I visited the rehabilitation research group today. They study people who have lost all four fingers on both hands but kept both thumbs. They want a pair of unpowered partial-hand prostheses to lend out for everyday use. The wearer sets each finger by pushing it against a table or thigh, and it must then hold. They need 50 pairs a year. Their own technicians will assemble and repair them with hand tools, so a damaged finger must come off without disturbing the others.

Fixed by the wearer:
- All pairs fit two limb forms, left and right, averaged from casts. They are not mirror images.
- The knuckle centres are marked on the forms, 21 to 26 mm apart. The limb ends 7 mm behind them.
- From knuckle centre to fingertip: 105, 105, 100 and 90 mm, index to little finger.

What they ask for:
- A locked finger holds 68 kg, wherever along it the load sits.
- Each finger goes from straight to at least 180° of total curl, with at least eight holding positions.
- An unloaded finger is released with no more than 5 N, by a thumb or a table edge. It can also be freed when nothing can reach the release. It then straightens by itself, whichever way the hand is turned.
- 200,000 bends.
- At most 750 g for the pair.
- Nothing stiff more than 135 mm behind the knuckle centres, because the wrist bends there.
- Part of the palm stays bare, as it still has feeling.
- The wearer puts the hands on and takes them off alone, with thumbs and teeth.
- They see sweat, rain and hand washing. Whatever touches skin will be tested to ISO 10993.

The grant allows about 6,000 dollars a pair, ready to fit. They have no preference on how or where anything is made.

## Design

The 68 kg decides most of this, so I start there. It is 667 N. The everyday case is a bag handle hooked on the middle of a finger. On a nearly straight 105 mm finger that is about 62.5 mm from the knuckle, or 42 N m. Square to the fingertip it is 70 N m. The brief allows no excuse for the tip, so I carry both cases through.

**A knuckle with no room behind it**

The limb ends 7 mm behind the knuckle centre. A pinned joint with a full toothed wheel of 15 mm radius would reach 8 mm into the limb. I therefore use only the front of the wheel, an arched track of 15 mm radius and 11.5 mm width on which the finger's foot slides. The centre of rotation stays where the anatomy wants it, with no pin there. The foot is 15.6 mm wide and its pocket 16.4 mm, which leaves about 5 mm between pockets where the knuckles are closest.

A friction brake would allow any position. At 15 mm radius, though, 42 N m is 2,780 N, and at a friction of 0.15 that needs 18,500 N of clamping. Teeth do it with a light spring. At 6.5° a step they stand 1.7 mm apart, and ten steps give eleven positions over 65°.

**One lock for three joints**

A ratchet in each joint would give the wearer three things to set and three to release. I lock only the knuckle and couple the rest. A first link runs from the track to the palm side of the middle segment, and a second from the first segment to the tip. A cable would be slimmer, but a push on the back of the finger puts the first link in compression. At the last locked position the 105 finger has curled 65 + 88 + 58 = 211°. The little finger curls slightly more.

With the bag on the middle segment, the first link pulls 667 × 14.5 / 5.44 = 1,780 N. That pull also loads the lock: (41.7 + 12.7) N m over 8.6 mm is 6,300 N. The lever's stepped end bears on two teeth in each of two rows, about 9.5 mm² in all, so the flanks see some 670 MPa. Titanium yields at about 830 and would wear. Track, lever and links are therefore of 420 stainless steel, hardened to 50 HRC, which I take to yield at 1,350.

The segments are another matter. They weigh at least 22 g a finger in titanium, and steel would add some 135 g to the pair and break the mass limit. They are milled from grade 5 and anodised against galling. Milling asks for 0.8 and 1.3 mm corner radii in the pockets. It also cannot leave a closed hollow, so side holes and undercuts take out weight instead.

**Letting go**

A button on the lever lifts the pawl. Its coil spring gives 0.32 N/mm × 3.4 mm = 1.1 N at rest, and about 1.5 N with the button down.

For a wearer who cannot reach the button, bending the finger past the last position frees it. Two ribs on the track lift the pawl, and the end of a channel throws a small acetal prop under the lever. The prop stays there until the other end of the channel knocks it out, just before the finger is straight. Without it the pawl would drop back into the first tooth it passed.

One torsion spring at the middle joint straightens the whole finger through the links. It has twelve turns of 1 × 0.5 mm flat wire on an 8.2 mm coil, wound up by 95°. In pure bending that gives about 41 N mm when straight and 82 fully bent. I estimate that the finger's weight takes about 20 in the worst attitude, before friction.

**From finger to limb**

M2 screws hold each track, and nylon will not carry their threads. Each hand has one investment-cast 420 steel bracket with four arches and sixteen tapped bosses. In shear, four M2 screws would see 42 N m / 11.25 mm = 3,700 N on 8.3 mm², about 450 MPa, which is past their yield. A dog at each end of the track therefore cups the bosses and takes the moment, and the screws only hold the track down. Epoxy paste round the bracket spreads the load into the frame.

For the frame I weigh carbon laminate against printed PA12. Laminate is stiffer but takes hours of handwork per hand. The print brings pockets, bracket bed and countersinks with it, and the 6,000 dollars settle it. The wall is 2.5 mm and grows to about 7 mm at the back rim. The same budget has the links laser-cut from 2 mm sheet, and makes track, prop, springs and pivots identical in all eight fingers.

Inside sits a moulded silicone socket with a plain wall of 1.3 mm, held by three M4 screws in cured-in steel anchors. It passes the frame toward the wrist as a soft cuff, with a zip and a 20 mm webbing tab for teeth or thumb. Openings through frame and socket leave an oval of palm bare. A studded rubber pad covers part of the rest.

Dowel pins, track and frame screws, zips and epoxy are bought. There are no cables or hoses.

**Building and mending it**

The track turns in under the foot's lips. Prop, first link and lever follow, each with its spring or pin, then the first band. Next come the return spring, second link, middle segment and tip, each joint closed by a barrel and a screw. The bracket slides into the frame from the wrist side. The finished fingers hook behind its palm bosses, swing home and take four screws each from outside. The paste goes in with tracks and screws waxed, so a finger still comes off later. The socket and its screws go in last, then the palm pad is bonded on.

**What holds and what does not**

- 68 kg anywhere on the finger: missed. At the straight tip the first link takes about 9,300 N on 6.2 mm², 1,500 MPa against 1,350. I estimate that the middle pivot, the lever pin's seat and the nylon frame yield from 25 to 40 kg there, and the second link from about 50. With the link's share the teeth would see (70 + 66) N m over 8.6 mm, or 15,800 N, some 1,660 MPa, and the 3 mm lever pin 1,120 MPa in double shear, also past yield. A finger that gives way can drop its load or its wearer, so links, pins, teeth, middle pivot, lever pin's seat and frame must be enlarged until the sums hold 68 kg at the tip; whether the thicker fingers and frame then keep within the 5 mm between pockets and the 90 g left is still to be checked. The model that follows doesn't have this change, and that holds up its release.
- 68 kg hooked on the middle segment: missed. Links, teeth and pivot hold by calculation: links at 290 MPa and teeth at 670, if all four flanks share the load, against 1,350, and the pivot's two 1 mm cheeks at 2,060 N / 6.9 mm² = 300 against 830. But I estimate that the lever pin's seat in the little finger yields at about 65 kg. From the tip's estimate, the frame yields here at 40 × 105 / 62.5 = 67 kg at most. Enlarging both for the tip cures this too. Bracket and frame are to be pull-tested, and the bracket's thin bars are my main doubt, so their stress must be worked out first.
- Curl and positions: met, 211° and eleven against 180° and eight.
- Release: to be tested. The lever's spring takes about 1.5 N, but the return spring presses the teeth together, and I estimate 3 to 5 N with their friction. That can use up the whole 5 N, so the sum must be finished for the last position, where the spring pulls hardest. Full bend frees the finger without the button.
- Straightening in any attitude: to be tested. It needs an oiled track, and washing removes oil, so the technicians must renew it.
- 200,000 bends: to be tested. The return spring's fatigue margin is thin: 82 N mm / 0.083 mm³ is 980 MPa before the coil's curvature, in wire of 2,000. This must be checked against the wire's fatigue data before release.
- Mass: met as modelled, at about 660 g of 750, but to be summed again with the stronger parts. I had budgeted 580; milled segments and steel locking parts took the rest.
- Stiff parts behind the knuckles: met. The frame ends at 118.5 mm, and the slider stays within the cuff's 129 mm. Its pull is a soft cord loop, as a stiff one, folded back on a closed zip, would reach past 135.
- Finger lengths, knuckle centres and bare palm: met. The segments give 48 + 28.5 + 28.5 = 105, 46 + 27 + 27 = 100 and 41 + 24.5 + 24.5 = 90 mm, the centres stand 21 to 26 mm apart, and the socket's window is 44 mm long.
- Fit: each hand is drawn to its own limb form, and is to be tried on it.
- Changing one finger: met, four screws. Inside a finger, renewing the pin staked in the middle segment with hand tools is still to be tried.
- Putting on alone, and skin tests: to be tested.
- Sweat, rain and hand washing: to be tested in wear. All metal is stainless steel or titanium, but hardened 420 resists salt least and must be passivated.
- 6,000 dollars, at 50 pairs a year: not costed. Makers must first quote for 400 fingers and 100 frames a year. Printed frames, sheet links and shared finger parts serve it.

design.py (build123d, millimetres) builds the pieces and their assembly, and ends with product, the parts list, where each made piece names the folder of its shop programs. Its other words: bodies: what moves as one, the first standing still; joins: how the copies of a body hold; joints: a tree, each at 0 in the pose drawn; stops: copies that meet at the end of a range; loops: pins that close a linkage; followers: pushed along until they touch; springs: their two ends; order: each copy with the way it comes from, and how far; show: about six seconds of the product at work; stands: false if it is held, hung or bolted down; carries: the load of its use; yearly: how many are made in a year; spec: the ratings, loads, sizes and flows of such a product; tools: tool points with their payload. Part 1 of 2:

FILE: design.py
"""A pair of partial-hand prostheses, each with four ratcheting titanium fingers."""
import cmath
import math
from bisect import bisect
from collections import namedtuple
from functools import cache

from build123d import *


# A finger points along +x, its back is +z and its axes run along y. A point of its side view is x + z * 1j.
Size = namedtuple("Size", "mark first middle tip plate_end pivot_x heel_z button_length band_start ring_flap ring_end pad_length ports")
SIZE_105 = Size(105, 48, 28.5, 28.5, 23.6, 26.2, 3.9, 12.6, 23.4, 7.3, 21.2, 21, 3)
SIZE_100 = Size(100, 46, 27, 27, 22.2, 25, 4, 12.2, 22.2, 7.3, 20.7, 20.5, 2)
SIZE_90 = Size(90, 41, 24.5, 24.5, 20.9, 23.4, 4.15, 9, 21.4, 10, 18.6, 18.5, 2)
SIZES = (SIZE_105, SIZE_100, SIZE_90)

# Ratchet: eleven positions, then a little more to trip the release
POSITIONS, STEP, TRIP = 11, 6.5, 5  # the travel follows from the pitch of the teeth
TRAVEL = (POSITIONS - 1) * STEP + TRIP
POSE = 3 * STEP
RATED_KG = 68  # on a locked finger
PAWL_STEPS = 2  # the pawl bears on two teeth of each row
TEETH = POSITIONS + PAWL_STEPS - 1
FIRST_TOOTH, TOOTH_LEAN, TOOTH_HOOK, TOOTH_GAP = 35, 6.5, 1.5, 97  # the lower flank is undercut, so that the pawl can't ride out
PLAY = 0.1  # between faces that slide
CUT_PLAY = 0.2  # round the edges of laser-cut pieces
CORNER, DEEP_CORNER = 0.8, 1.3  # inside corners of milled pockets
EDGE = 0.4  # chamfers that clear these corners
LEAD_IN = 0.3  # on turned stems
HEAD_RIM = 0.3  # above the cone of a countersunk head, ISO 14581 and DIN 7991
THROUGH = 20  # wider than any finger

# Track: it runs oiled. Track and lever are of hardened steel, as titanium is too soft for such small teeth
TRACK_R, TRACK_W, TRACK_CORNER = 15, 11.5, 1.3
SEAT_R, FLANGE_R, STEM_W = 11.5, 13.4, 8.8  # a T-section
TRACK_ENDS = (-99.5, 53)
SCREW_ANGLES, SCREW_PITCH = (-84, 44), 5
SCREW_D, SCREW_HEAD, SCREW_LENGTH, SCREW_HOLE, SCREW_TOP = 2, 3.8, 8, 2.2, 14.9  # ISO 14581 M2 x 8, which fills the bracket's thread
TEETH_W, CHANNEL_W, CHANNEL_R = 8.6, 3.7, 13.3
CHANNEL_ANGLES = (-77.2, -7.8)  # its palm end throws the prop under the lever, and its other end knocks it back
RIB_Y, RIB_W, RIB_WAY, RIB_R, RIB_ANGLES = 2.8, 0.9, 1.7, 15.95, (-74, -62, -42)
LINK_SLOT_END, SLOT_FLARE, EYE_POCKET_ANGLE = -56.5, 4, -23.5
BOSS_TOP, DOG_R, DOG_FACE, CUP_D = 11.25, 10.3, 1.2, 4.1  # a dog at each end cups the bracket's bosses, and takes the knuckle's moment off the screws
KEY_R, KEY_FILLET = 2.2, 1.05  # the boss round the link's pin

# Linkage: the radius and angle of each pin about its joint, with the finger straight
TRACK_EYE, FIRST_EYE = (12.1, 21), (4.1, 40)
MIDDLE_EYE, TIP_EYE = (9.3, -51), (5.8, -84)
LINK_T, LINK_W, EYE_R, LUG_R = 2, 3.2, 2.85, 2.5
ARCH_W, DRUM_EYE_R, TIP_EYE_R, TIP_LUG_R, EYE_FILLET = 2.8, 2, 2.25, 2.1, 1.5
LINK_EDGE = 0.4
LINK_CROWN, ARCH_BEND, ARCH_RISE, ARCH_END = 6 + 4.8j, 4.5, 0.5j, 17  # the second link arches over the middle pivot
SLOT_W = LINK_T + 2 * PLAY
LINK_PIN_D, LINK_PIN_HOLE = 2.5, 2.53  # ISO 8734 dowels in reamed holes, for the first link
PIN_D, PIN_HOLE = 2, 2.03  # for the prop and the second link, whose pins the ears and caps shut in
EYE_PLAY = 0.05  # the links' eyes are drilled, with play for hardening
LINK_PIN, LUG_PIN, TIP_PIN, DRUM_PIN, PROP_PIN = 8, 6, 8, 10, 14  # lengths
STAKED_MOUTH, STAKE_RING, STAKE_DEPTH = 2.3, (3, 3.9), 0.1  # a ring punch closes each lug over the pin's end; lightly, as grade 5 bears little cold work

# Pivots
BORE, BARREL_D, PIVOT_THREAD, PIVOT_PITCH = 3.5, 3.46, 2, 0.4
STUD_LENGTH, BARREL_THREAD, BARREL_DRILLED, RELIEF_D, RELIEF_W = 5.2, 6, 7.2, 1.5, 2
CAP_D, CAP_T, CAP_EDGE = 10, 1.1, 0.6
DRUM_R, DRUM_W, EAR_R = 5.5, 11.6, 5
MIDDLE_FORK, TIP_FORK, TONGUE_W, TONGUE_R, TONGUE_HEEL = 14.2, 8.8, 4, 4, 3.4
TONGUE_RELIEF, TONGUE_GAP = (1.2, 65), 0.3  # the second link passes under the tongue
SHOULDER_HEEL, LUG_ROOTS, TIP_FLOOR, TIP_LUG_ROOT = -6.8 - 3j, (3.3 + 3.4j, -2.4 + 3.4j), -3.4, 6 - 3.4j
SHOULDER_R, STOP_X, LUGS_W = 5.25, 0.4, 6.8

# Skins of the segments: x, half width, palm, back, fullness (2 is an ellipse)
FOOT_ROWS = ((8, 7.8, -7.9, 10.3, 6.5), (12.5, 7.8, -7.9, 9.7, 6), (17, 7.8, -7.6, 8.8, 3.8), (23, 7.7, -7.2, 8, 2.8))
NECK_ROWS = ((-12, 7.6, -6.4, 7, 2.6), (-5, 7.5, -5.9, 6.5, 2.6), (1, 7.3, -5.5, 6.1, 2.8))  # from the middle joint
MIDDLE_ROWS = ((0, 7.5, -5.3, 6.3, 4.2), (4, 7.3, -5.6, 6, 3.4), (10, 6.2, -5.5, 5.4, 2.7), (20, 5.7, -5, 4.9, 2.5), (29, 5.5, -4.7, 4.8, 2.5))
TIP_ROWS = ((0, 5.5, -5.1, 5.1, 3.4), (4, 5.6, -5.1, 4.9, 2.7), (7.5, 5.5, -5, 4.5, 2.4), (11.5, 3.5, -3.8, 3.4, 2))
NOSE_ROWS, NOSE_END = ((-10.5, 3.1, -3.3, 2.9, 2), (-7.5, 3.5, -3.7, 3.3, 2), (0, 1.2, -1.4, 1, 2)), -4.5  # from the fingertip: a bulb keeps the pad on
PAD_ROWS = ((-21, 6.6, -6.2, 5.6, 2.4), (-16, 6.5, -6.2, 5.4, 2.3), (-10, 6, -5.7, 5, 2.2), (-5, 5.2, -4.9, 4.5, 2))

# Hollows of the segments
FLOOR_Z, LEDGE_X, BENCH_Z = -5.4, -10, -3
FOOT_ANGLES, LIP_R = (-29, 34.4), 11.55
LIP_GAP, LIP_ANGLES = (-2.2, 3.7), (-15, 22)  # two lips a side, each cut along its tangent
NOTCH_W, NOTCH_X, NOTCH_Z, THROAT_Z, THROAT_SLOPE = 2.7, -14.1, -0.6, -2.3, 45
FORK_FACE, PALM_SLOT_LAP, PALM_SLOT_Z, LUG_SLOT_Z = 3.3, 4.7, 1.1, -3
SEAT_Y, SEAT_W, SEAT_ENDS, SEAT_SLOPE, COIL_WAY = 4.9, 1.7, (8.4, 16.6), 35, 10.1  # for the return spring's leg and coil
HOLLOW_SHORT, HOLLOW_Z, TIP_HOLLOW_END, TIP_HOLLOW_Z = 2, 0.4, -5.8, -0.2
SCOOP_R, SCOOP_X, SCOOP_Z = 14, -3.8, 5.75
RIDGE_AT, RIDGE_R, RIDGE_W = -1.25 + 5.05j, 1.6, 10.4  # a bead across the back, behind the straight stop
WINDOW_W, WINDOW_END = 2.3, 10.8
UNDERCUT_X, UNDERCUT_D, UNDERCUT_H, UNDERCUT_W, UNDERCUT_WAIST = 19.8, 8, 6, 11.8, 9.3
MIDDLE_HOLLOW, TIP_HOLLOW = 7.6, 5
PORT_D, PORT_X, PORT_PITCH, RING_PORT_D, RING_PORT_X = 5, 23.5, 6.2, 4, 14.5  # side holes under the bands save weight and key them

# Release lever and prop
PLATE_W, NECK_W, BUTTON_W, BUTTON_END = 8, 4.2, 9.5, -6.8
NICK_X = 13.7
LINK_GROOVE = 11 + 10.1j  # it runs out under the hub
HEEL_RAMP, BUTTON_Z, HUB_R, HUB_FOOT = (17.4, 18.6), 5.4, 2.1, 2.8
HEEL_LAND = 0.9 + 0.1j  # it rises, so that the prop stands past its dead centre, and then runs level, so that the pawl stays clear
LEVER_PIN_D, LEVER_PIN, LEVER_PIN_SEAT, LEVER_HOLE, PAWL_LIFT = 3, 10, 3.03, 3.1, 2.6  # the pin slips in, bonded, and the band covers it
PROP_AT, PROP_W, PROP_TAIL_W, PROP_SWING = 18.2 - 1.6j, 7.8, 2.8, 18  # the hollow's walls guide it
PROP_HOLE, PROP_HUB, PROP_SLOT_W, PROP_SLOT_LEAN, PROP_SLOT_FLOOR = 2.1, 2, 2.6, 28, 1.55
PROP_NOSE, PROP_KNOB, PROP_TAIL, PROP_FOOT = 6.3, 0.5, (14, -7.2), 40
PROP_SPARE = 10  # swing left at each end for the links' play, so that the prop is not the finger's stop
PROP_REST = PROP_SWING / 2 + PROP_SPARE  # its spring holds it back so far, on a corner of its foot

# Springs
WIRE, WIRE_W = 1, 0.5  # flat wire to h9, wound on edge
WIRE_GRADE = "EN 10270-3 1.4310-HS spring wire, rolled flat, 2000 MPa"
COIL_D, COIL_TURNS, COIL_PITCH, PRELOAD = 8.2, 12, 0.51, 95  # stress relieved after coiling
COIL_START, COIL_EXIT = 45, 17  # where the legs leave the coil: the fixed one between the barrel and the room's sloping face
CROSSING, CROSSING_Y = (5.64, 5.87), 1.3  # between these turns the coil is open, and steps over the links' plane
FIXED_LEG, SPRING_LEG, LEG_RISE = 3.4, 6.5, 5  # the moving leg is cranked; only its tip bears, and slides as the joint turns
SPRING_ROOM_W, SPRING_ROOM_X, SPRING_ROOF = 9.6, -6.2, 3.8
LEG_HOLE_D, LEG_HOLE_UP, LEG_HOLE_Y = 3.2, 2.5, -3.15  # a flat-bottomed hole carries the slope on for the fixed leg; its drill nicks the throat
LEVER_SPRING_D, LEVER_WIRE, LEVER_SPRING_Y, LEVER_SPRING_FREE, LEVER_COILS = 2.7, 0.3, 2.9, 13.1, 16  # 1.1 N as fitted
SPRING_BORE, SPRING_FLOOR, SPIGOT_D, SPIGOT_LENGTH = 2.8, -4.3, 1.8, 1.6  # it stands in a bore, and a spigot under the button enters it
PROP_WIRE, PROP_COIL_D, PROP_COILS, PROP_COIL_PITCH, PROP_PRELOAD = 0.2, 2.4, 4, 0.22, 25  # 0.2 N mm at rest, 0.4 under the lever
PROP_LEGS, PROP_LEG_ANGLES, PROP_REBATE = (3, 4.2), (57, -42), 1.4  # one leg lies in a rebate of the prop, the other stands on the floor

# Rubber grips
BAND_T, RING_T, GROOVE_W, GROOVE_DEPTH = 1.15, 1.15, 0.5, 0.35
BAND_PITCH, RING_PITCH, PAD_PITCH = 2.6, 2.6, 2
STRETCH, KEY_DEPTH, KEY_TIGHT = 0.25, 0.8, 0.08  # bores are moulded so much under the metal, and studs reach into its side holes
RING_START, RING_PALM_X, PAD_GROOVES = 11.2, 9, (4.4, 7)
BAND_PALM_X, BAND_STRAP, BAND_WINDOW_W, BAND_WINDOW_R, BAND_LAP = 16, 4.4, 11.2, 3.2, 1.6
BAND_EDGE = ((-14.2, -10), (-14.2, -5), (-8, -4), (-6, -1), (-5.8, 3.5), (-3.8, 6.2), (-5.5, 9), (-5.5, 11))  # from the middle joint

# Bracket, buried in the frame: four slotted arches, sixteen bosses and thin bars
ARCH_R, ARCH_INNER_R, ARCH_WIDTH, BOSS_D = 8.9, 7.4, 8.8, 4  # cast bosses are two thread diameters across
ARCH_SLOT_Y, ARCH_SLOT_W, ARCH_SLOT_ENDS, ARCH_WINDOW_W, ARCH_WINDOW_ENDS = 2.2, 1.2, (-5.6, 1.2), 5.4, (2.7, 6)
BAR_R, BAR_Y, BACK_BAR_D, PALM_BAR = 8.2, 3.6, 1.4, (2.2, 1.4)
GATE_ARCH, GATE_ANGLE, GATE_R, GATE_SHIFT, GATE = 2, -20, 9.2, 0.6, (4, 3.1)  # where the sprue is cut off

# A hand points along +x, its back is +z. A place on it is (x, angle): 0 at the thumb's side, 90 on the back, 270 on the palm.
# Rows: x, from y, to y, palm, back, fullness, twist, arch. Knuckles: size, centre, then spread, droop and roll.
# The web fill makes the valleys between the knuckles so much shallower.
Hand = namedtuple("Hand", "name side at turn web_fill rows knuckles")
RIGHT = Hand("Right", 1, (47, 18.5, 43.9), (-90, -10.3, -1), 0, (
    (-138, -26, 47, -14.5, 30.5, 2.1, -9, 13), (-118, -31.5, 48.5, -20.5, 28.5, 2.2, -7.5, 4.5), (-98, -31, 55, -24, 33, 2.4, -9, 1),
    (-75, -35, 58, -25, 33, 2.5, -6, 2), (-52, -42, 58, -21, 33, 2.7, -2, 3), (-32, -44, 57, -17, 28, 3.1, 0, 3),
    (-16, -46, 54, -16, 22, 3.7, 0, 2), (-4, -48, 51, -15, 18, 4.5, 0, 1)), (
    (SIZE_105, (-2.2, 36.6, -0.6), (2, -4.5, -1)), (SIZE_105, (1.4, 10.5, -0.2), (-1, -4.5, 0)),
    (SIZE_100, (1.2, -13.1, -0.3), (-5, -4.5, 2)), (SIZE_90, (0, -34.6, 1), (-10.5, -7.5, 2.5))))
LEFT = Hand("Left", -1, (-50, 32.5, 17.9), (-90, 27, 174), 1.5, (
    (-138, -39, 35, -29, 19, 2.5, 0, 0), (-118, -46, 32.5, -30, 22, 2.5, 0, 0), (-98, -54, 36, -31, 26, 2.6, 0, 2),
    (-75, -57, 40, -27, 29, 2.7, 0, 5), (-52, -57, 38, -19, 28, 2.9, 0, 5), (-32, -53, 41.5, -15, 25, 3.4, 0, 4),
    (-16, -50, 43.5, -15, 22, 4.1, 0, 4), (-4, -49, 45, -14.5, 19, 4.8, 0, 4)), (
    (SIZE_105, (-0.8, -32.7, -1.9), (1.5, 14, 16.5)), (SIZE_105, (1.6, -10.1, 0.2), (2.5, 13.5, 11)),
    (SIZE_100, (-0.6, 11.2, -0.1), (2.5, 11, 6.5)), (SIZE_90, (-3.6, 32.4, -1.9), (5, 10, 1.5))))
HANDS = (RIGHT, LEFT)
FINGERS = [(hand, k) for hand in HANDS for k in range(4)]
FINGER_NAMES = ("index", "middle", "ring", "little")

# Frame and socket
FRAME_WALL, SOCKET_GAP, SOCKET_WALL = 2.5, 0.1, 1.3  # where they are thinnest
FRAME_EDGE, SOCKET_EDGE = 0.9, 0.7
# Nylon needs more wall than laminate along the back rim and round the window: x, angle, reach, more wall
THICK_PLACES = ((-45, 103, 38, 4.6), (-80, 156, 28, 1), (-67, 229, 42, 1.6), (-106, 244, 36, 1.1), (-52, 24, 34, 0.9))
ARC = 0.7  # of skin to a degree
POCKET_W, POCKET_R, POCKET_ANGLES, POCKET_CORNER = 16.4, 11.2, (-104, 56), 2
SADDLE_ANGLES = (-68, -48)  # only the two outer arches are tacked to the frame; resin takes up the gap at the others
LINK_DIP, LINK_DIP_R, KEY_WINDOW = (-50, 37), 8.7, (4, 36)  # the first link and the boss round its pin dip into the pocket's floor
FILLER_R = 6.4  # the resin's inner face, behind the arches
WEB_LINE = ((17.5, 60), (12.7, 24), (10.2, -5), (9.2, -30), (10.2, -55), (14, -80), (20, -100))  # floor of the valleys between the knuckles: radius, angle
WEB_ROUND, WEB_WALL = 10, 1.2
NOSE, NOSE_SIDE, NOSE_DROP, NOSE_FULLNESS, CUFF_X = 17, 22, 1.5, 2.1, -129
ROOM_END, ROOM_EDGE, BED_R, BED_W, BED_BACK, BED_SLOPE, BED_PLAY = -5.5, 9, 10.1, 11.4, -17, 9, 0.5
FRAME_RIM = ((-34, 340), (-41, 0), (-50, 25), (-56, 48), (-56, 66), (-50, 82), (-46, 96), (-48, 105), (-55, 110), (-64, 113),
             (-71, 120), (-75, 135), (-84, 162), (-102, 192), (-114, 216), (-118, 238), (-118.5, 254), (-116.5, 264), (-110, 270),
             (-101, 272), (-89, 270), (-70, 266), (-57, 267), (-45, 273), (-36, 283), (-30, 296), (-30, 317))
FRAME_WINDOW = ((-100, 222), (-94, 235), (-85, 245), (-73, 250), (-60, 247), (-52, 240), (-48, 231), (-51, 221), (-60, 211), (-75, 208), (-92, 208))
SOCKET_WINDOW = ((-97, 223), (-92, 235), (-84, 244), (-73, 248), (-63, 245), (-56, 238), (-53, 227), (-57, 217), (-67, 212), (-80, 210), (-92, 212))
THUMB_HOLE = ((-108, 306), (-109, 323), (-104, 343), (-90, 356), (-72, 358), (-56, 345), (-45, 326), (-41, 313), (-42, 301),
              (-47, 289), (-56, 281), (-68, 278), (-83, 278), (-94, 281), (-103, 291))
FRAME_SCREWS = ((-107, 246), (-44, 65), (-65, 130))
FRAME_SCREW_D, FRAME_SCREW_HEAD, FRAME_SCREW_LENGTH, FRAME_SCREW_HOLE = 4, 8, 6, 4.4  # DIN 7991 M4 x 6: a nut's length of thread; a longer one would reach the skin
ANCHOR_D, ANCHOR_TOP, ANCHOR_LENGTH, FLANGE_D, FLANGE_T = 6, 2.4, 3.2, 14, 0.6
ANCHOR_MOUTH = 4.8  # countersunk, so that the screw's head bears on the frame alone
FLANGE_HOLES, FLANGE_HOLE_D, FLANGE_CIRCLE, FLANGE_EDGE = 8, 2.4, 10, 0.4  # the silicone cures through the flange
COVER, CUSHION = 0.7, 1.6  # silicone over tab and zip, and between each anchor and the skin
SWELL_REACH, ZIP_REACH, TAB_SWELL = 16, 13, 2.5  # the wall swells outward round them, and the lining stays smooth
PALM_PAD = ((-56, -4), (-54, 0), (-49, 4), (-41, 7), (-32, 13), (-26, 21), (-23, 30), (-21, 34), (-15, 35), (-11.5, 32), (-10, 25),
            (-10.5, 10), (-11.5, -6), (-13, -21), (-14, -31), (-17, -34), (-26, -34), (-35, -32.5), (-41, -30), (-43, -25), (-45, -17), (-49, -12), (-54, -8))  # x, and y toward the thumb
PALM_PAD_T, GLUE_LINE, STUD_PITCH, STUD_TOP, STUD_H = 0.8, 0.05, 3, 1.3, 0.7
STUD_FIRST, STUD_SKEW, STUD_MARGIN, PALM_STATIONS = -12.5, -3, 0.3, range(-62, -5, 7)
ZIP_LINE = ((-129, 74), (-107, 66), (-89, 58), (-76, 49), (-64, 41))
ZIP_GAP, ZIP_CHAIN_W, ZIP_CHAIN_H, ZIP_PITCH = 8, 4, 1.05, 2
SLIDER_X, SLIDER, SLIDER_TOP, SLIDER_PLATE = -108, (9, 6.4), 4.6, 0.7
PULL, PULL_X, CORD = (17, 5.4), -6, 1.2  # a loop of soft cord, as a stiff pull could reach back over the wrist
TUNNEL_W, TUNNEL_H, FLAP_T, ZIP_SLIT = 9, 1.1, 0.6, 1  # the slider's lower plate runs in a tunnel, over two loose flaps that keep it off the skin
ZIP_W, ZIP_TAPE_T, ZIP_ENDS = 24, 0.5, (-127.5, -58)
TAB_W, TAB_T, TAB_LENGTHS, TAB_LAP, TAB_ANGLE = 20, 1.5, (30, 26), 20, 276
TAB_TAPER = (10, 5)
LOBE_LENGTH, LOBE_FLARE, LOBE_ROOT = 2, 3.5, 6


# ---------------------------------------------------------------- geometry of the linkage
def polar(radius, angle):
    return cmath.rect(radius, math.radians(angle))


def bearing(point):
    return math.degrees(cmath.phase(point))


def xz(point):
    return point.real, point.imag


def at(point, y=0):
    return Pos(point.real, y, point.imag)


def link_span(length, anchor, eye):
    return length + polar(*eye) - polar(*anchor)


def folded(length, anchor, eye, bend):
    """How far a link folds the next joint when this one is bent."""
    reach, link = length - polar(anchor[0], anchor[1] + bend), abs(link_span(length, anchor, eye))
    return eye[1] - bearing(reach) + math.degrees(math.acos((link ** 2 - abs(reach) ** 2 - eye[0] ** 2) / (2 * abs(reach) * eye[0])))


def bends(size, knuckle):
    middle = folded(size.first, TRACK_EYE, MIDDLE_EYE, knuckle)
    return middle, folded(size.middle, FIRST_EYE, TIP_EYE, middle)


LEVER_WAY = polar(1, -TOOTH_LEAN)
TOOTH_TIP = polar(TRACK_R, FIRST_TOOTH)
NEXT_TOOTH = polar(1, -STEP)
PAWL_WAY = polar(1, -TOOTH_LEAN - TOOTH_HOOK)
FLANK_WAY = 1j * PAWL_WAY / NEXT_TOOTH
TREAD_WAY = FLANK_WAY * polar(1, -TOOTH_GAP)
FLANK = -((polar(TRACK_R, FIRST_TOOTH - STEP) - TOOTH_TIP) / TREAD_WAY).imag / math.sin(math.radians(TOOTH_GAP))
TOOTH_ROOT = TOOTH_TIP - FLANK * FLANK_WAY
PAWL_TOE = TOOTH_ROOT * NEXT_TOOTH
TOOTH_W, TOOTH_Y = (TEETH_W - CHANNEL_W) / 2, (TEETH_W + CHANNEL_W) / 4
COIL_AT = -polar((COIL_D - WIRE - BARREL_D) / 2, COIL_START)
SLOPE_WAY = polar(1, COIL_START + 90)
SLOPE_AT = polar(BARREL_D / 2 + WIRE + PLAY / 3, COIL_START)
KNEE = SLOPE_AT + SLOPE_WAY * (SPRING_ROOF - SLOPE_AT.imag) / SLOPE_WAY.imag
SPRING_BEND = bends(SIZE_105, POSE)[0]
LEG_ROOT = COIL_AT * polar(1, SPRING_BEND) + polar(COIL_D, COIL_EXIT) + polar(COIL_D / 2, LEG_RISE - 90)
LEG_TIP = LEG_ROOT + polar(SPRING_LEG, LEG_RISE)
SEAT_Z = (LEG_TIP + polar(WIRE / 2, LEG_RISE + 90)).imag
WOUND = COIL_TURNS + (COIL_START - COIL_EXIT + SPRING_BEND) / 360
COIL_ROWS = ((0, -CROSSING_Y - COIL_PITCH * CROSSING[0]), (CROSSING[0], -CROSSING_Y),
             (CROSSING[1], CROSSING_Y), (WOUND, CROSSING_Y + COIL_PITCH * (WOUND - CROSSING[1])))  # turns, y
FIXED_TIP = at(COIL_AT + polar(COIL_D / 2, COIL_START) + FIXED_LEG * SLOPE_WAY, COIL_ROWS[0][1])
LEVER_SPRING = BUTTON_Z - SPRING_FLOOR
PROP_LEG_WAY = polar(1, PROP_LEG_ANGLES[0] + PROP_REST)
PROP_WOUND = PROP_COILS + 0.5 - (PROP_LEG_ANGLES[0] + PROP_REST - PROP_LEG_ANGLES[1]) / 360
PROP_COIL_Y = PROP_W / 2 - PROP_REBATE + PROP_WIRE
PROP_LEG_TIPS = (at(PROP_LEG_WAY * (PROP_LEGS[0] + PROP_COIL_D / 2 * 1j), PROP_COIL_Y),
                 at(polar(1, PROP_LEG_ANGLES[1]) * (PROP_LEGS[1] - PROP_COIL_D / 2 * 1j), PROP_COIL_Y + PROP_COIL_PITCH * PROP_WOUND))


def lever_pivot(size):
    """Just above the line of the lower tooth's thrust."""
    thrust = (TOOTH_TIP + TOOTH_ROOT) / 2 * NEXT_TOOTH
    return thrust + LEVER_WAY * (size.pivot_x - thrust.real) / LEVER_WAY.real


def lever_swing(size):
    return math.degrees(PAWL_LIFT / abs(lever_pivot(size) - TOOTH_ROOT))


def button_x(size):
    return size.first + BUTTON_END - size.button_length / 2


def port_places(size):
    return [PORT_X + PORT_PITCH * k for k in range(size.ports)]


def lever_spring_x(size):
    return button_x(size) - 1.5


# ---------------------------------------------------------------- sketches and skins
def blend(rows, x):
    """The row at x, on curves that pass through the given rows and never overshoot them."""
    k = min(max(bisect([row[0] for row in rows], x) - 1, 0), len(rows) - 2)

    def slope(i, column):
        rates = [(rows[j + 1][column] - rows[j][column]) / (rows[j + 1][0] - rows[j][0]) for j in (max(i - 1, 0), min(i, len(rows) - 2))]
        return 2 * rates[0] * rates[1] / sum(rates) if rates[0] * rates[1] > 0 else 0

    step = rows[k + 1][0] - rows[k][0]
    t = (x - rows[k][0]) / step
    return [(1 + 2 * t) * (1 - t) ** 2 * rows[k][c] + t * t * (3 - 2 * t) * rows[k + 1][c]
            + step * t * (1 - t) * ((1 - t) * slope(k, c) - t * slope(k + 1, c)) for c in range(1, len(rows[0]))]


def spaced(start, end, count):
    return [start + (end - start) * k / count for k in range(count + 1)]


def oval(angle, fullness):
    c, s = xz(polar(1, angle))
    reach = (abs(c) ** fullness + abs(s) ** fullness) ** (-1 / fullness)
    return reach * c, reach * s


def hoop(points):
    return Wire([Edge.make_spline(points, periodic=True, parameters=list(range(len(points) + 1)))])


def finger_section(x, half, palm, back, fullness, grow=0):
    ring = [oval(-90 + 15 * k, fullness) for k in range(24)]
    return hoop([Vector(x, (half + grow) * u, (back + palm) / 2 + ((back - palm) / 2 + grow) * v) for u, v in ring])


@cache
def finger_skin(rows, start, end, grow=0):
    return Solid.make_loft([finger_section(x, *blend(rows, x), grow) for x in spaced(start, end, round((end - start) / 2))])


def shifted(rows, x):
    return tuple((row[0] + x, *row[1:]) for row in rows)


def first_rows(size):
    return FOOT_ROWS + shifted(NECK_ROWS, size.first)


def first_skin(size, grow=0):
    return finger_skin(first_rows(size), FOOT_ROWS[0][0], size.first + STOP_X, grow)


def middle_skin(size, grow=0):
    return finger_skin(MIDDLE_ROWS, STOP_X, size.middle, grow)


def tip_skin(size, grow=0):
    return finger_skin(TIP_ROWS + shifted(NOSE_ROWS, size.tip), 0, size.tip, grow).split(Plane.YZ.offset(size.tip + NOSE_END), Keep.BOTTOM)


def outline(*points):
    """A polygon of the side view."""
    corners = [xz(complex(point)) for point in points]
    if sum(a[0] * b[1] - a[1] * b[0] for a, b in zip(corners, corners[1:] + corners[:1])) < 0:
        corners.reverse()
    with BuildSketch() as sketch:
        Polygon(*corners, align=None)
    return sketch.sketch


def disc(centre, radius):
    with BuildSketch() as sketch:
        with Locations(xz(complex(centre))):
            Circle(radius)
    return sketch.sketch


def sector(inner, outer, start, end):
    with BuildSketch() as sketch:
        Circle(outer)
        if inner:
            Circle(inner, mode=Mode.SUBTRACT)
        add(outline(0, *(polar(2 * outer, angle) for angle in spaced(start, end, 4))), mode=Mode.INTERSECT)
    return sketch.sketch


def across(profile, width, y=0):
    """A profile of the side view, extruded about y."""
    with BuildPart() as prism:
        with BuildSketch(Plane.XZ.offset(-y - width / 2)):
            add(profile)
        extrude(amount=width)
    return prism.part


def beside(profile, gap, width=10):
    """The profile on both sides of a gap."""
    return [across(profile, width, side * (gap + width) / 2) for side in (1, -1)]


def bores(*holes):
    """Holes across the finger: a centre and a diameter each."""
    return [across(disc(centre, d / 2), THROUGH) for centre, d in holes]


def pocket(plane, start, end, width, depth, radius=CORNER):
    """A milled pocket that stands on the plane, from start to end along its x."""
    with BuildPart() as room:
        with BuildSketch(plane):
            with Locations(((start + end) / 2, 0)):
                RectangleRounded(end - start, width, radius)
        extrude(amount=depth)
    return room.part


def arc_pocket(inner, outer, angles, width, radius):
    """A curved pocket or bar about the knuckle, with round corners at its ends."""
    with BuildPart() as room:
        add(across(sector(inner, outer, *angles), width))
        fillet([edge for edge in room.edges().filter_by(GeomType.LINE) if abs(edge.tangent_at().Y) < 0.1], radius)
    return room.part


def tooth_rows(root, flank, way, width, places=(TOOTH_Y, -TOOTH_Y)):
    """Bars that run from a flank along a way. Only their long edges are round, so that the whole flank bears."""
    with BuildPart() as rows:
        with Locations([(0, y, 0) for y in places]):
            add(pocket(Plane(at(root - way) * Rot(0, 90 - bearing(way), 0)), -4, 0, width, 4))
        add(across(outline(root - flank, root + 6 * flank, 14j, 0), THROUGH), mode=Mode.SUBTRACT)
    return rows.part


def flat_rims(piece):
    return [edge for side in piece.faces().filter_by(Plane.XY) for edge in side.outer_wire().edges()]


def groove(x, section):
    """What a rib of the mould keeps free round a grip."""
    with BuildPart() as rib:
        with Locations((x + GROOVE_W / 2, 0, 0)):
            Box(GROOVE_W, 30, 30)
        extrude(Face(section), GROOVE_W, dir=(1, 0, 0), mode=Mode.SUBTRACT)
    return rib.part


def screw_places(radius):
    return [at(polar(radius, angle), side * SCREW_PITCH / 2) * Rot(0, 90 - angle, 0) for angle in SCREW_ANGLES for side in (1, -1)]


def lever_outline(size, play):
    end = size.plate_end + 6 * play  # the plate's end swings forward as the lever rocks, and the button's root back
    with BuildSketch() as plan:
        with Locations((end / 2, 0)):
            RectangleRounded(end, PLATE_W + 2 * play, CORNER + play)
        with Locations(((NICK_X + button_x(size)) / 2, 0)):
            Rectangle(button_x(size) - NICK_X, NECK_W + 2 * play)
        with Locations((button_x(size) - 1.5 * play, 0)):
            Ellipse(size.button_length / 2 + 3 * play, BUTTON_W / 2 + play)
        fillet([v for v in plan.vertices() if abs(abs(v.Y) - NECK_W / 2 - play) < 0.01], CORNER + PLAY - play)
    return plan.sketch


def undercut_ends(size):
    return UNDERCUT_X, size.first + LEDGE_X - UNDERCUT_D / 2 - PLAY


def undercut_plan(size):
    start, end = undercut_ends(size)
    with BuildSketch() as plan:
        with Locations((start, 0), (end, 0)):
            SlotOverall(UNDERCUT_W, UNDERCUT_D, rotation=90)
        with Locations(((start + end) / 2, 0)):
            Rectangle(end - start, UNDERCUT_WAIST)
    return plan.sketch


DOWN = (Align.CENTER, Align.CENTER, Align.MAX)
UP = (Align.CENTER, Align.CENTER, Align.MIN)


# ---------------------------------------------------------------- the finger's metal pieces
def track_stem():
    """The stem's side view: a flat for each pair of bosses, and a dog on its palm side."""
    eye, (palm, back) = polar(*TRACK_EYE), SCREW_ANGLES
    with BuildSketch() as stem:
        add([sector(SEAT_R, FLANGE_R + 1, *TRACK_ENDS), disc(eye, KEY_R)])
        fillet(stem.vertices().sort_by_distance((*xz(eye - KEY_R * 1j), 0))[0], KEY_FILLET)
        flat = Pos(0, -DOG_FACE) * RectangleRounded(BOSS_TOP, DOG_R, KEY_FILLET, align=Align.MIN, mode=Mode.PRIVATE)
        for boss, start, end in ((palm, TRACK_ENDS[0], RIB_ANGLES[1]), (back, TRACK_EYE[1], TRACK_ENDS[1])):
            add(sector(DOG_R, FLANGE_R, start, end) - Rot(0, 0, boss) * flat)
    return stem.sketch


def make_track():
    eye = polar(*TRACK_EYE)
    with BuildPart() as track:
        add(arc_pocket(FLANGE_R, TRACK_R, TRACK_ENDS, TRACK_W, TRACK_CORNER))
        with BuildSketch():
            with Locations(((FLANGE_R + TRACK_R) / 2, 0)):
                Rectangle(TRACK_R - FLANGE_R + 1, TRACK_W + 0.2)
            chamfer(vertices(), EDGE + 0.6)
        revolve(axis=Axis.Y, mode=Mode.INTERSECT)
        add(across(track_stem(), STEM_W))
        with Locations(screw_places(BOSS_TOP)):
            Cylinder(CUP_D / 2, 3, align=DOWN, mode=Mode.SUBTRACT)
        # Trip ribs: the last tooth's tread runs on up their ends
        start, crest, end = RIB_ANGLES
        rib = sector(TRACK_R - 1, RIB_R, crest, end) + outline(polar(TRACK_R - 0.1, start), polar(RIB_R, crest), polar(TRACK_R - 1, crest))
        add(beside(rib, 2 * RIB_Y - RIB_W, RIB_W))
        # Teeth: two rows, which run out into the channel where it passes between them
        rows, whole = tooth_rows(TOOTH_ROOT, FLANK_WAY, TREAD_WAY, TOOTH_W), tooth_rows(TOOTH_ROOT, FLANK_WAY, TREAD_WAY, TEETH_W, [0])
        add([Rot(0, STEP * k, 0) * (rows if FIRST_TOOTH - STEP * (k + 1) > CHANNEL_ANGLES[1] else whole) for k in range(TEETH)], mode=Mode.SUBTRACT)
        # Channel for the prop, slot and eye for the first link
        add(arc_pocket(CHANNEL_R, RIB_R + 1, CHANNEL_ANGLES, CHANNEL_W + 0.02, CORNER), mode=Mode.SUBTRACT)
        add(pocket(Plane(at(polar(TRACK_R, LINK_SLOT_END)) * Rot(0, 90 - LINK_SLOT_END - SLOT_FLARE, 0)).offset(-7), -10, 0, SLOT_W, 9), mode=Mode.SUBTRACT)
        add(pocket(Plane(at(eye) * Rot(0, 90 - EYE_POCKET_ANGLE, 0)).offset(-EYE_R - CUT_PLAY), -EYE_R - 0.6, 10, SLOT_W, 12), mode=Mode.SUBTRACT)
        add(across(disc(eye, LINK_PIN_HOLE / 2), THROUGH), mode=Mode.SUBTRACT)
        with Locations(screw_places(SCREW_TOP - HEAD_RIM + 0.5)):
            CounterSinkHole(SCREW_HOLE / 2, SCREW_HEAD / 2 + 0.5, 6, 90)
    return track.part

def make_first_segment(size):
    joint, slide = size.first, TRACK_R + PLAY
    with BuildPart() as drum:
        add(across(disc(joint, DRUM_R), DRUM_W))
        chamfer(drum.edges().filter_by(GeomType.CIRCLE), EDGE)
    with BuildPart() as segment:
        add(first_skin(size))
        with Locations(Pos(joint + SCOOP_X, 0, SCOOP_Z + SCOOP_R) * Rot(90, 0, 0)):
            Sphere(SCOOP_R, mode=Mode.SUBTRACT)
        ridge = at(joint + RIDGE_AT)
        with BuildSketch(ridge):
            Ellipse(RIDGE_R, RIDGE_W / 2)
            split(bisect_by=Plane.YZ, keep=Keep.BOTTOM)
        revolve(axis=Axis.Y.located(ridge))
        # Throat: the middle segment's lugs stop on its slope at full bend
        slope = polar(1, THROAT_SLOPE)
        stop = joint + polar(MIDDLE_EYE[0], MIDDLE_EYE[1] - bends(size, TRAVEL)[0]) + LUG_R * slope * 1j
        crook = stop + slope * (THROAT_Z - stop.imag) / slope.imag
        add(across(outline(stop - 10 * slope, crook, joint + 2 + THROAT_Z * 1j, joint + 2 - 12j), THROUGH), mode=Mode.SUBTRACT)
        add(beside(disc(joint, SHOULDER_R) + outline(joint + polar(SHOULDER_R, 160), joint + SHOULDER_HEEL, joint + SHOULDER_HEEL.imag * 1j), DRUM_W), mode=Mode.SUBTRACT)
        add(drum.part)
        # Foot: a saddle on the track, and two cheeks whose lips hook under its flange
        add(across(disc(0, slide) - sector(LIP_R, slide + 1, *FOOT_ANGLES), THROUGH), mode=Mode.SUBTRACT)
        add(across(disc(0, slide), STEM_W + 2 * PLAY), mode=Mode.SUBTRACT)
        with BuildSketch(mode=Mode.PRIVATE) as way:
            add(sector(FLANGE_R - PLAY, slide, -60, 60))
            add(outline(*(x + z * 1j for x, z in ((5, LIP_GAP[0]), (14, LIP_GAP[0]), (14, LIP_GAP[1]), (5, LIP_GAP[1])))))
            for angle, out in zip(LIP_ANGLES, (-1j, 1j)):
                add(outline(*(polar(1, angle) * point for point in (slide, slide + 8 * out, slide - 2 + 8 * out, slide - 1))))
        add(across(way.sketch, TRACK_W + 2 * PLAY), mode=Mode.SUBTRACT)
        add(beside(disc(0, RIB_R + 0.3) & outline(-3j, 20 - 3j, 20 - 12j, -12j), 2 * RIB_Y - RIB_WAY, RIB_WAY), mode=Mode.SUBTRACT)
        # Hollow under the lever, with a ledge that stops the button
        pivot = lever_pivot(size)
        ledge = (pivot + (joint + BUTTON_END + BUTTON_Z * 1j - pivot) * polar(1, -lever_swing(size))).imag
        with BuildSketch(Plane.XY.offset(ledge)):
            add(lever_outline(size, PLAY))
        extrude(amount=12, mode=Mode.SUBTRACT)
        with BuildSketch(Plane.XY.offset(BENCH_Z)):
            add(lever_outline(size, PLAY))
            RectangleRounded(2 * (joint + LEDGE_X), PLATE_W + 4 * PLAY, DEEP_CORNER, mode=Mode.INTERSECT)
        extrude(amount=ledge - BENCH_Z, mode=Mode.SUBTRACT)
        with BuildSketch(Plane.XY.offset(FLOOR_Z)):
            SlotOverall(2 * (size.pivot_x + NECK_W), NECK_W + 2 * PLAY)
            RectangleRounded(2 * (size.plate_end + 6 * PLAY), PLATE_W + 2 * PLAY, DEEP_CORNER)
        extrude(amount=BENCH_Z - FLOOR_Z, mode=Mode.SUBTRACT)
        with BuildSketch(Plane.XY):
            add(undercut_plan(size))
        extrude(amount=UNDERCUT_H / 2, both=True, mode=Mode.SUBTRACT)
        with Locations((lever_spring_x(size), LEVER_SPRING_Y, SPRING_FLOOR)):
            Cylinder(SPRING_BORE / 2, 2, align=UP, mode=Mode.SUBTRACT)
        # Way of the first link
        add(pocket(Plane.XY.offset(FLOOR_Z), size.pivot_x, joint + LEDGE_X - PLAY, SLOT_W + PLAY, 3), mode=Mode.SUBTRACT)
        add(pocket(Plane.XY.offset(NOTCH_Z), joint + NOTCH_X, joint, NOTCH_W, -10), mode=Mode.SUBTRACT)
        # Room for the return spring, and slot for the second link
        with BuildPart(mode=Mode.SUBTRACT):
            add(across(outline(*(joint + corner for corner in (KNEE - 8, KNEE, KNEE - 13 * SLOPE_WAY, -8 - 9j))), THROUGH))
            add(pocket(Plane.XY.offset(5), joint + SPRING_ROOM_X, joint + 9, SPRING_ROOM_W, -15), mode=Mode.INTERSECT)
        with Locations(at(joint + SLOPE_AT + LEG_HOLE_UP * SLOPE_WAY, LEG_HOLE_Y) * Rot(0, 90 - COIL_START, 0)):
            Cylinder(LEG_HOLE_D / 2, THROUGH, align=DOWN, mode=Mode.SUBTRACT)
        eye = joint + polar(*FIRST_EYE)
        add(pocket(Plane.XY.offset(8), eye.real - DRUM_EYE_R - 0.6, joint + 9, SLOT_W, -10), mode=Mode.SUBTRACT)
        add(bores((joint, BORE), (eye, PIN_HOLE), (pivot, LEVER_PIN_SEAT), (PROP_AT, PIN_HOLE), *((x, PORT_D) for x in port_places(size))), mode=Mode.SUBTRACT)
    return segment.part


@cache
def middle_blank(size):
    """The middle segment as milled, before its lugs are staked."""
    joint, eye = size.middle, polar(*MIDDLE_EYE)
    with BuildPart() as tongue:
        add(across(disc(joint, TONGUE_R) & disc(joint + polar(*TONGUE_RELIEF), TONGUE_R), TONGUE_W))
        chamfer([edge for edge in tongue.edges().filter_by(GeomType.CIRCLE) if abs(edge.arc_center.Z) < 0.01], EDGE)
    with BuildPart() as segment:
        add(middle_skin(size))
        add(beside(disc(0, 12), MIDDLE_FORK), mode=Mode.SUBTRACT)
        add(across(disc(0, EAR_R), MIDDLE_FORK))
        add(across(disc(eye, LUG_R) + outline(eye + polar(LUG_R, -20), eye + LUG_ROOTS[0], eye + LUG_ROOTS[1], eye + polar(LUG_R, 190)), LUGS_W))
        # Fork for the first segment
        add(across(disc(0, DRUM_R + 1.5 * PLAY) + outline(-1j, FORK_FACE - 1j, FORK_FACE - 9j, -9j), DRUM_W + 2 * PLAY), mode=Mode.SUBTRACT)
        coil, coil_r = COIL_AT * polar(1, bends(size, TRAVEL)[0]), (COIL_D + WIRE) / 2 + 1.5 * PLAY
        add(across(disc(coil, coil_r) + sector(0, abs(coil) + coil_r, -90, bearing(coil)), COIL_WAY), mode=Mode.SUBTRACT)
        # Tongue for the tip, and room for the tip's lugs to swing
        add(beside(disc(joint, SHOULDER_R), TONGUE_W), mode=Mode.SUBTRACT)
        last = joint + polar(TIP_EYE[0], TIP_EYE[1] - bends(size, TRAVEL)[1])
        room = TIP_EYE_R + CUT_PLAY
        add(across(disc(last, room) + outline(last - room, last + room * 1j, joint + 1 + (last.imag + room) * 1j, joint + 1 - 9j, last - room - 6j), THROUGH), mode=Mode.SUBTRACT)
        add(tongue.part)
        # Hollow, and the way of the second link from the back to the palm side
        with Locations(Pos(size.ring_end - HOLLOW_SHORT, 0, HOLLOW_Z) * Rot(0, -90, 0)):
            Cylinder(MIDDLE_HOLLOW / 2, size.ring_end, align=UP, mode=Mode.SUBTRACT)
        add(pocket(Plane.XY, -3, WINDOW_END, WINDOW_W, 8), mode=Mode.SUBTRACT)
        add(pocket(Plane.XY.offset(PALM_SLOT_Z), size.ring_end - HOLLOW_SHORT - PALM_SLOT_LAP, joint - TONGUE_HEEL + 0.4, SLOT_W + PLAY, -10), mode=Mode.SUBTRACT)
        add(pocket(Plane.XY.offset(LUG_SLOT_Z), 0, eye.real + EYE_R + CORNER, SLOT_W, -8), mode=Mode.SUBTRACT)
        # Seat of the spring's leg: a level groove under the band, behind a slope that clears the leg's crank
        seat = SEAT_ENDS[0] + SEAT_Z * 1j
        with BuildPart(mode=Mode.SUBTRACT):
            with Locations((0, SEAT_Y, 0)):
                add(pocket(Plane.XY.offset(2), 0, SEAT_ENDS[1], SEAT_W, -10))
            add(across(outline(seat - polar(8, -SEAT_SLOPE), seat, seat + 12, seat + 12 - 8j, -10j), THROUGH), mode=Mode.INTERSECT)
        add(bores((0, BORE), (joint, BORE), (eye, LINK_PIN_HOLE), (RING_PORT_X, RING_PORT_D)), mode=Mode.SUBTRACT)
    return segment.part


def make_middle_segment(size):
    eye, (inner, outer) = at(polar(*MIDDLE_EYE)), STAKE_RING
    with BuildPart() as segment:
        add(middle_blank(size))
        with BuildSketch(eye):
            with Locations((STAKED_MOUTH / 2, LUG_PIN / 2)):
                Rectangle((inner - STAKED_MOUTH) / 2, (LUGS_W - LUG_PIN) / 2, align=Align.MIN)
            mirror(about=Plane.XZ)
        revolve(axis=Axis.Y.located(eye))
        with BuildSketch(eye):
            with Locations(((inner + outer) / 4, LUGS_W / 2)):
                Ellipse((outer - inner) / 4, STAKE_DEPTH)
            mirror(about=Plane.XZ)
        revolve(axis=Axis.Y.located(eye), mode=Mode.SUBTRACT)
    return segment.part


def make_tip_segment(size):
    eye = polar(*TIP_EYE)
    with BuildPart() as segment:
        add(tip_skin(size))
        add(beside(disc(0, CAP_D / 2 + 1.5 * PLAY), TIP_FORK), mode=Mode.SUBTRACT)
        add(across(disc(0, EAR_R), TIP_FORK))
        add(across(disc(0, TONGUE_R + TONGUE_GAP) + outline(-9 + 9j, 9j, -9j, -9 - 9j), TONGUE_W + 2 * PLAY), mode=Mode.SUBTRACT)
        # Lugs under the tongue, close on both sides of the second link
        lug = disc(eye, TIP_LUG_R) + outline(eye + polar(TIP_LUG_R, -50), TIP_LUG_ROOT, eye.real + TIP_FLOOR * 1j)
        add(across(lug & outline(-9 + TIP_FLOOR * 1j, 9 + TIP_FLOOR * 1j, 9 - 9j, -9 - 9j), TIP_PIN))
        add(pocket(Plane.XY, -5, eye.real + TIP_EYE_R + CORNER, SLOT_W, -9), mode=Mode.SUBTRACT)
        with Locations(Pos(size.tip + TIP_HOLLOW_END, 0, TIP_HOLLOW_Z) * Rot(0, -90, 0)):
            Cylinder(TIP_HOLLOW / 2, size.tip, align=UP, mode=Mode.SUBTRACT)
        add(bores((0, BORE), (eye, PIN_HOLE)), mode=Mode.SUBTRACT)
    return segment.part


def make_release_lever(size):
    pivot = lever_pivot(size)
    ramp, heel = PAWL_TOE + LEVER_WAY * (HEEL_RAMP[0] - PAWL_TOE.real) / LEVER_WAY.real, HEEL_RAMP[1] + size.heel_z * 1j
    toe_flank = FLANK_WAY * NEXT_TOOTH
    with BuildPart() as clearance:  # all that the track sweeps, but for the pawl's teeth; only the lower ones rest on their treads
        add(across(disc(0, TRACK_R + PLAY) + outline(0, TOOTH_ROOT, TOOTH_ROOT + 5 * FLANK_WAY, 14j), THROUGH))
        add(tooth_rows(TOOTH_ROOT + PLAY / 2 * FLANK_WAY, FLANK_WAY, PAWL_WAY, TOOTH_W - 3 * PLAY), mode=Mode.SUBTRACT)
        add(tooth_rows(PAWL_TOE, toe_flank, LEVER_WAY, TOOTH_W - 3 * PLAY), mode=Mode.SUBTRACT)
    with BuildPart() as lever:
        add(across(outline(PAWL_TOE - 2 * LEVER_WAY, ramp, heel, heel + HEEL_LAND, pivot.real - HUB_FOOT + (heel + HEEL_LAND).imag * 1j, pivot + polar(HUB_R, -115),
                           pivot + polar(HUB_R, -25), pivot.real + HUB_R + PLAY + BUTTON_Z * 1j, size.first + BUTTON_Z * 1j, size.first + 12j, 11 + 12j)
                   + disc(pivot, HUB_R), 12))
        extrude(lever_outline(size, 0), 12, mode=Mode.INTERSECT)
        add(first_skin(size), mode=Mode.INTERSECT)
        add(clearance.part, mode=Mode.SUBTRACT)
        # Nick and groove for the first link
        add(pocket(Plane.XY, 8, NICK_X, SLOT_W + PLAY, 12, CORNER + PLAY), mode=Mode.SUBTRACT)
        add(across(outline(LINK_GROOVE, pivot - (HUB_R + PLAY) * 1j, pivot.real, LINK_GROOVE.real), SLOT_W), mode=Mode.SUBTRACT)
        with Locations((lever_spring_x(size), LEVER_SPRING_Y, BUTTON_Z)):
            Cylinder(SPIGOT_D / 2, SPIGOT_LENGTH, align=DOWN)
        add(across(disc(pivot, LEVER_HOLE / 2), THROUGH), mode=Mode.SUBTRACT)
    return lever.part


def make_prop():
    """In the middle of its swing: two noses for the lever astride the first link, a tail in the track's channel, and a foot that rocks from corner to corner."""
    nose, tail = PROP_NOSE * 1j, polar(*PROP_TAIL) - PROP_AT
    foot = (PROP_AT.imag - FLOOR_Z) / math.cos(math.radians(PROP_FOOT - PROP_SWING / 2 - PROP_SPARE))
    with BuildPart() as prop:
        add(across(outline(nose + PROP_KNOB, nose - PROP_KNOB, -PROP_HUB, polar(foot, -90 - PROP_FOOT), polar(foot, -90 + PROP_FOOT), PROP_HUB)
                   + disc(nose, PROP_KNOB), PROP_W))
        add(beside(outline(*(x - z * 1j for x, z in ((-5, PROP_HUB), (5, PROP_HUB), (5, 5), (-5, 5)))), PROP_TAIL_W), mode=Mode.SUBTRACT)
        add(across(outline(tail + PROP_KNOB * 1j, tail - PROP_KNOB * 1j, -PROP_KNOB * 1j, PROP_KNOB * 1j) + disc(tail, PROP_KNOB), PROP_TAIL_W))
        with Locations(Rot(0, PROP_SLOT_LEAN, 0) * Pos(0, 0, PROP_SLOT_FLOOR)):
            Box(THROUGH, PROP_SLOT_W, PROP_NOSE, align=UP, mode=Mode.SUBTRACT)
        shoulder = (PROP_COIL_D + PROP_WIRE) / 2 * 1j
        rebate = outline(*(polar(1, PROP_LEG_ANGLES[0]) * (shoulder + corner) for corner in (-8, 8, 8 - 8j, -8 - 8j)))
        add(across(rebate, 2 * PROP_REBATE, PROP_W / 2), mode=Mode.SUBTRACT)
        add(across(disc(0, PROP_HOLE / 2), THROUGH), mode=Mode.SUBTRACT)
    return prop.part


def make_first_link(size):
    length = abs(link_span(size.first, TRACK_EYE, MIDDLE_EYE))
    with BuildPart() as link:
        with BuildSketch():
            Rectangle(length, LINK_W, align=(Align.MIN, Align.CENTER))
            with Locations((0, 0), (length, 0)):
                Circle(EYE_R)
                Circle((LINK_PIN_D + EYE_PLAY) / 2, mode=Mode.SUBTRACT)
            fillet([v for v in vertices() if abs(abs(v.Y) - LINK_W / 2) < 0.01], EYE_FILLET)
        extrude(amount=LINK_T)
        fillet(flat_rims(link), LINK_EDGE)
    return link.part


def make_second_link(size):
    """Flat, as it lies in the straight finger, about its first eye. The arch is filled to below the line of pull, but for the barrel's room."""
    start, span = polar(*FIRST_EYE), link_span(size.middle, FIRST_EYE, TIP_EYE)
    crown, (middle, tip) = LINK_CROWN - start, bends(size, TRAVEL)
    belly, foot = polar(ARCH_W / 2, bearing(span) - 90), polar(ARCH_END, bearing(span))
    barrel = -start * polar(1, middle) * span / link_span(size.middle, (FIRST_EYE[0], FIRST_EYE[1] + middle), (TIP_EYE[0], TIP_EYE[1] - tip))
    with BuildPart() as link:
        with BuildSketch():
            with BuildLine():
                FilletPolyline(xz(ARCH_RISE), xz(crown), xz(foot), xz(span), radius=ARCH_BEND)
                offset(amount=ARCH_W / 2)
            make_face()
            add(outline(0, crown, foot, span, span + belly, belly))
            add(disc(barrel, BORE / 2 + CUT_PLAY), mode=Mode.SUBTRACT)
            for centre, radius in ((0, DRUM_EYE_R), (span, TIP_EYE_R)):
                add(disc(centre, radius))
                add(disc(centre, (PIN_D + EYE_PLAY) / 2), mode=Mode.SUBTRACT)
            fillet([v for v in vertices() if v.X < span.real and abs(abs(complex(v.X, v.Y) - span) - TIP_EYE_R) < 0.01], EYE_FILLET)
        extrude(amount=LINK_T)
        fillet(flat_rims(link), LINK_EDGE)
    return link.part


def make_pivot_barrel(length):
    with BuildPart() as barrel:
        Cylinder(CAP_D / 2, CAP_T, align=DOWN)
        fillet(barrel.edges().sort_by(Axis.Z)[0], CAP_EDGE)
        Cylinder(BARREL_D / 2, length, align=UP)
        chamfer(barrel.edges().sort_by(Axis.Z)[-1], LEAD_IN)
        with Locations((0, 0, length)):
            Cylinder(PIVOT_THREAD / 2, BARREL_THREAD, align=DOWN, mode=Mode.SUBTRACT)
            Cylinder((PIVOT_THREAD - PIVOT_PITCH) / 2, BARREL_DRILLED, align=DOWN, mode=Mode.SUBTRACT)
    return barrel.part


def make_pivot_screw():
    with BuildPart() as screw:
        Cylinder(CAP_D / 2, CAP_T, align=DOWN)
        fillet(screw.edges().sort_by(Axis.Z)[0], CAP_EDGE)
        Cylinder(RELIEF_D / 2, RELIEF_W, align=UP)
        with Locations((0, 0, RELIEF_W)):
            Cylinder(PIVOT_THREAD / 2, STUD_LENGTH - RELIEF_W, align=UP)
        chamfer(screw.edges().sort_by(Axis.Z)[-1], LEAD_IN)
    return screw.part


def make_return_spring():
    def wire_edge(out, side):
        """An edge of the wire, so far outside and beside its middle: fixed leg, turns, crank and moving leg."""
        def wire_at(turn):
            (start, y0), (end, y1) = next(pair for pair in zip(COIL_ROWS, COIL_ROWS[1:]) if turn < pair[1][0] + 0.01)
            return at(COIL_AT + polar(COIL_D / 2 + out, COIL_START - 360 * turn), side + y0 + (y1 - y0) * (turn - start) / (end - start)).position

        turns = spaced(0, WOUND, COIL_TURNS)
        coil = [Edge.make_spline([wire_at(turn) for turn in spaced(*ends, 24)], parameters=list(range(25))) for ends in zip(turns, turns[1:])]
        root, tip = (at((end + polar(out, LEG_RISE + 90)) * polar(1, -SPRING_BEND), wire_at(WOUND).Y).position for end in (LEG_ROOT, LEG_TIP))
        crank = Edge.make_tangent_arc(wire_at(WOUND), at(polar(1, COIL_EXIT - SPRING_BEND - 90)).position, root)
        return [Edge.make_line(wire_at(0) + at(FIXED_LEG * SLOPE_WAY).position, wire_at(0)), *coil, crank, Edge.make_line(root, tip)]

    rails = [wire_edge(out * WIRE / 2, side * WIRE_W / 2) for out, side in ((1, 1), (1, -1), (-1, -1), (-1, 1))]
    sides = [Face.make_surface_from_curves(*pair) for one, other in zip(rails, rails[1:] + rails[:1]) for pair in zip(one, other)]
    ends = [Face(Wire.make_polygon([rail[k] @ place for rail in rails])) for k, place in ((0, 0), (-1, 1))]
    with BuildPart() as spring:
        add(Solid(Shell(sides + ends)).fix())
    return spring.part


def make_prop_spring():
    """A torsion spring on the prop's pin: it keeps the prop from under the lever until the track throws it there."""
    turns = spaced(0, PROP_WOUND, 40)
    points = [at(PROP_LEG_WAY * polar(PROP_COIL_D / 2, 90 + 360 * turn), PROP_COIL_Y + PROP_COIL_PITCH * turn).position for turn in turns]
    start, end = (tip.position for tip in PROP_LEG_TIPS)
    coil = Edge.make_spline(points, [(points[0] - start).normalized(), (end - points[-1]).normalized()], parameters=[math.pi * PROP_COIL_D * turn for turn in turns], scale=False)
    with BuildPart() as spring:
        with BuildSketch(Plane(start, z_dir=points[0] - start)):
            Circle(PROP_WIRE / 2)
        sweep(path=Wire([Edge.make_line(start, points[0]), coil, Edge.make_line(points[-1], end)]))
    return spring.part


def make_lever_spring():
    with BuildPart() as spring:
        Cylinder(LEVER_SPRING_D / 2, LEVER_SPRING, align=UP)
        Cylinder(LEVER_SPRING_D / 2 - LEVER_WIRE, LEVER_SPRING, align=UP, mode=Mode.SUBTRACT)
    return spring.part


# ---------------------------------------------------------------- the finger's rubber grips
def band_blank(size):
    """The first band before the core takes its room."""
    rows, window_end = first_rows(size), size.first + BUTTON_END - BAND_LAP
    with BuildPart() as band:
        add(finger_skin(rows, BAND_PALM_X - 1, size.first - 2, BAND_T))
        for x in [BAND_PALM_X + BAND_PITCH * k - 0.6 for k in range(1, round((size.first + BAND_EDGE[0][0] - BAND_PALM_X) / BAND_PITCH))]:
            half, palm, back, fullness = blend(rows, x)
            add(groove(x, finger_section(x, half + 0.3, palm + GROOVE_DEPTH, back + 1, fullness, BAND_T)), mode=Mode.SUBTRACT)
        for x in (size.band_start + 1.3, window_end + 1.5):
            half, palm, back, fullness = blend(rows, x)
            add(groove(x, finger_section(x, half + 0.3, palm - 1, back - GROOVE_DEPTH, fullness, BAND_T)), mode=Mode.SUBTRACT)
        add(across(outline(size.band_start + 11j, size.band_start + 6j, BAND_PALM_X - 4j, BAND_PALM_X - 10j,
                           *(size.first + complex(*point) for point in BAND_EDGE)), 24), mode=Mode.INTERSECT)
        add(pocket(Plane.XY.offset(4), size.band_start + BAND_STRAP, window_end, BAND_WINDOW_W, 8, BAND_WINDOW_R), mode=Mode.SUBTRACT)
    return band.part


def band_core(size):
    return first_skin(size, -STRETCH) - beside(disc(PORT_X, (PORT_D + KEY_TIGHT) / 2), 2 * (blend(first_rows(size), PORT_X)[0] - KEY_DEPTH))


def make_first_band(size):
    with BuildPart() as band:
        add(band_blank(size))
        add(band_core(size), mode=Mode.SUBTRACT)
    return band.part


def ring_blank(size):
    end = size.ring_end
    with BuildPart() as band:
        add(finger_skin(MIDDLE_ROWS, 6, end + 1, RING_T))
        for x in [end - RING_PITCH * k + 0.4 for k in range(1, round((end - RING_START) / RING_PITCH))]:
            half, palm, back, fullness = blend(MIDDLE_ROWS, x)
            add(groove(x, finger_section(x, half, palm - 1, back, fullness, RING_T - GROOVE_DEPTH)), mode=Mode.SUBTRACT)
        add(across(outline(RING_START + 8j, RING_START + 3.5j, size.ring_flap + 0.5j, RING_PALM_X - 4j, RING_PALM_X - 8j, end - 3 - 8j, end, end + 8j), THROUGH), mode=Mode.INTERSECT)
    return band.part


def ring_core(size):
    return middle_skin(size, -STRETCH) - beside(disc(RING_PORT_X, (RING_PORT_D + KEY_TIGHT) / 2), 2 * (blend(MIDDLE_ROWS, RING_PORT_X)[0] - KEY_DEPTH))


def make_middle_band(size):
    with BuildPart() as band:
        add(ring_blank(size))
        add(ring_core(size), mode=Mode.SUBTRACT)
    return band.part


def pad_blank(size):
    rows = shifted(PAD_ROWS, size.tip)
    shoulder, half, palm, back, fullness = rows[-1]
    dome = [(shoulder + (size.tip - shoulder) * s, half * c, palm * c, back * c, fullness) for c, s in (xz(polar(1, a)) for a in (20, 40, 58, 73, 85))]
    with BuildPart() as pad:
        loft([Face(finger_section(*row)) for row in [(x, *blend(rows, x)) for x in spaced(size.tip - size.pad_length, shoulder, 7)] + dome])
        for x in [size.tip - PAD_GROOVES[0] - PAD_PITCH * k for k in range(PAD_GROOVES[1])]:
            add(groove(x, finger_section(x, *blend(rows, x + GROOVE_W), -GROOVE_DEPTH)), mode=Mode.SUBTRACT)
    return pad.part


def make_tip_pad(size):
    with BuildPart() as pad:
        add(pad_blank(size))
        add(tip_skin(size, -STRETCH), mode=Mode.SUBTRACT)
    return pad.part


# ---------------------------------------------------------------- bought pins and screws
def make_pin(d, length):
    with BuildPart() as pin:
        Cylinder(d / 2, length, align=UP)
        chamfer(pin.edges().filter_by(GeomType.CIRCLE), d / 10)
    return pin.part


def make_countersunk_screw(d, head, length, key, lobes=False):
    with BuildPart() as screw:
        Cylinder(d / 2, length, align=DOWN)
        chamfer(screw.edges().sort_by(Axis.Z)[0], d / 10)
        Cylinder(head / 2, HEAD_RIM, align=DOWN)
        with Locations((0, 0, -HEAD_RIM)):
            Cone(d / 2, head / 2, (head - d) / 2, align=DOWN)
        with BuildSketch():
            if lobes:
                Circle(key / 2)
                with PolarLocations(0.55 * key, 6):
                    Circle(0.19 * key, mode=Mode.SUBTRACT)
            else:
                RegularPolygon(key / 2, 6, major_radius=False)
        extrude(amount=-0.4 * d, mode=Mode.SUBTRACT)
    return screw.part
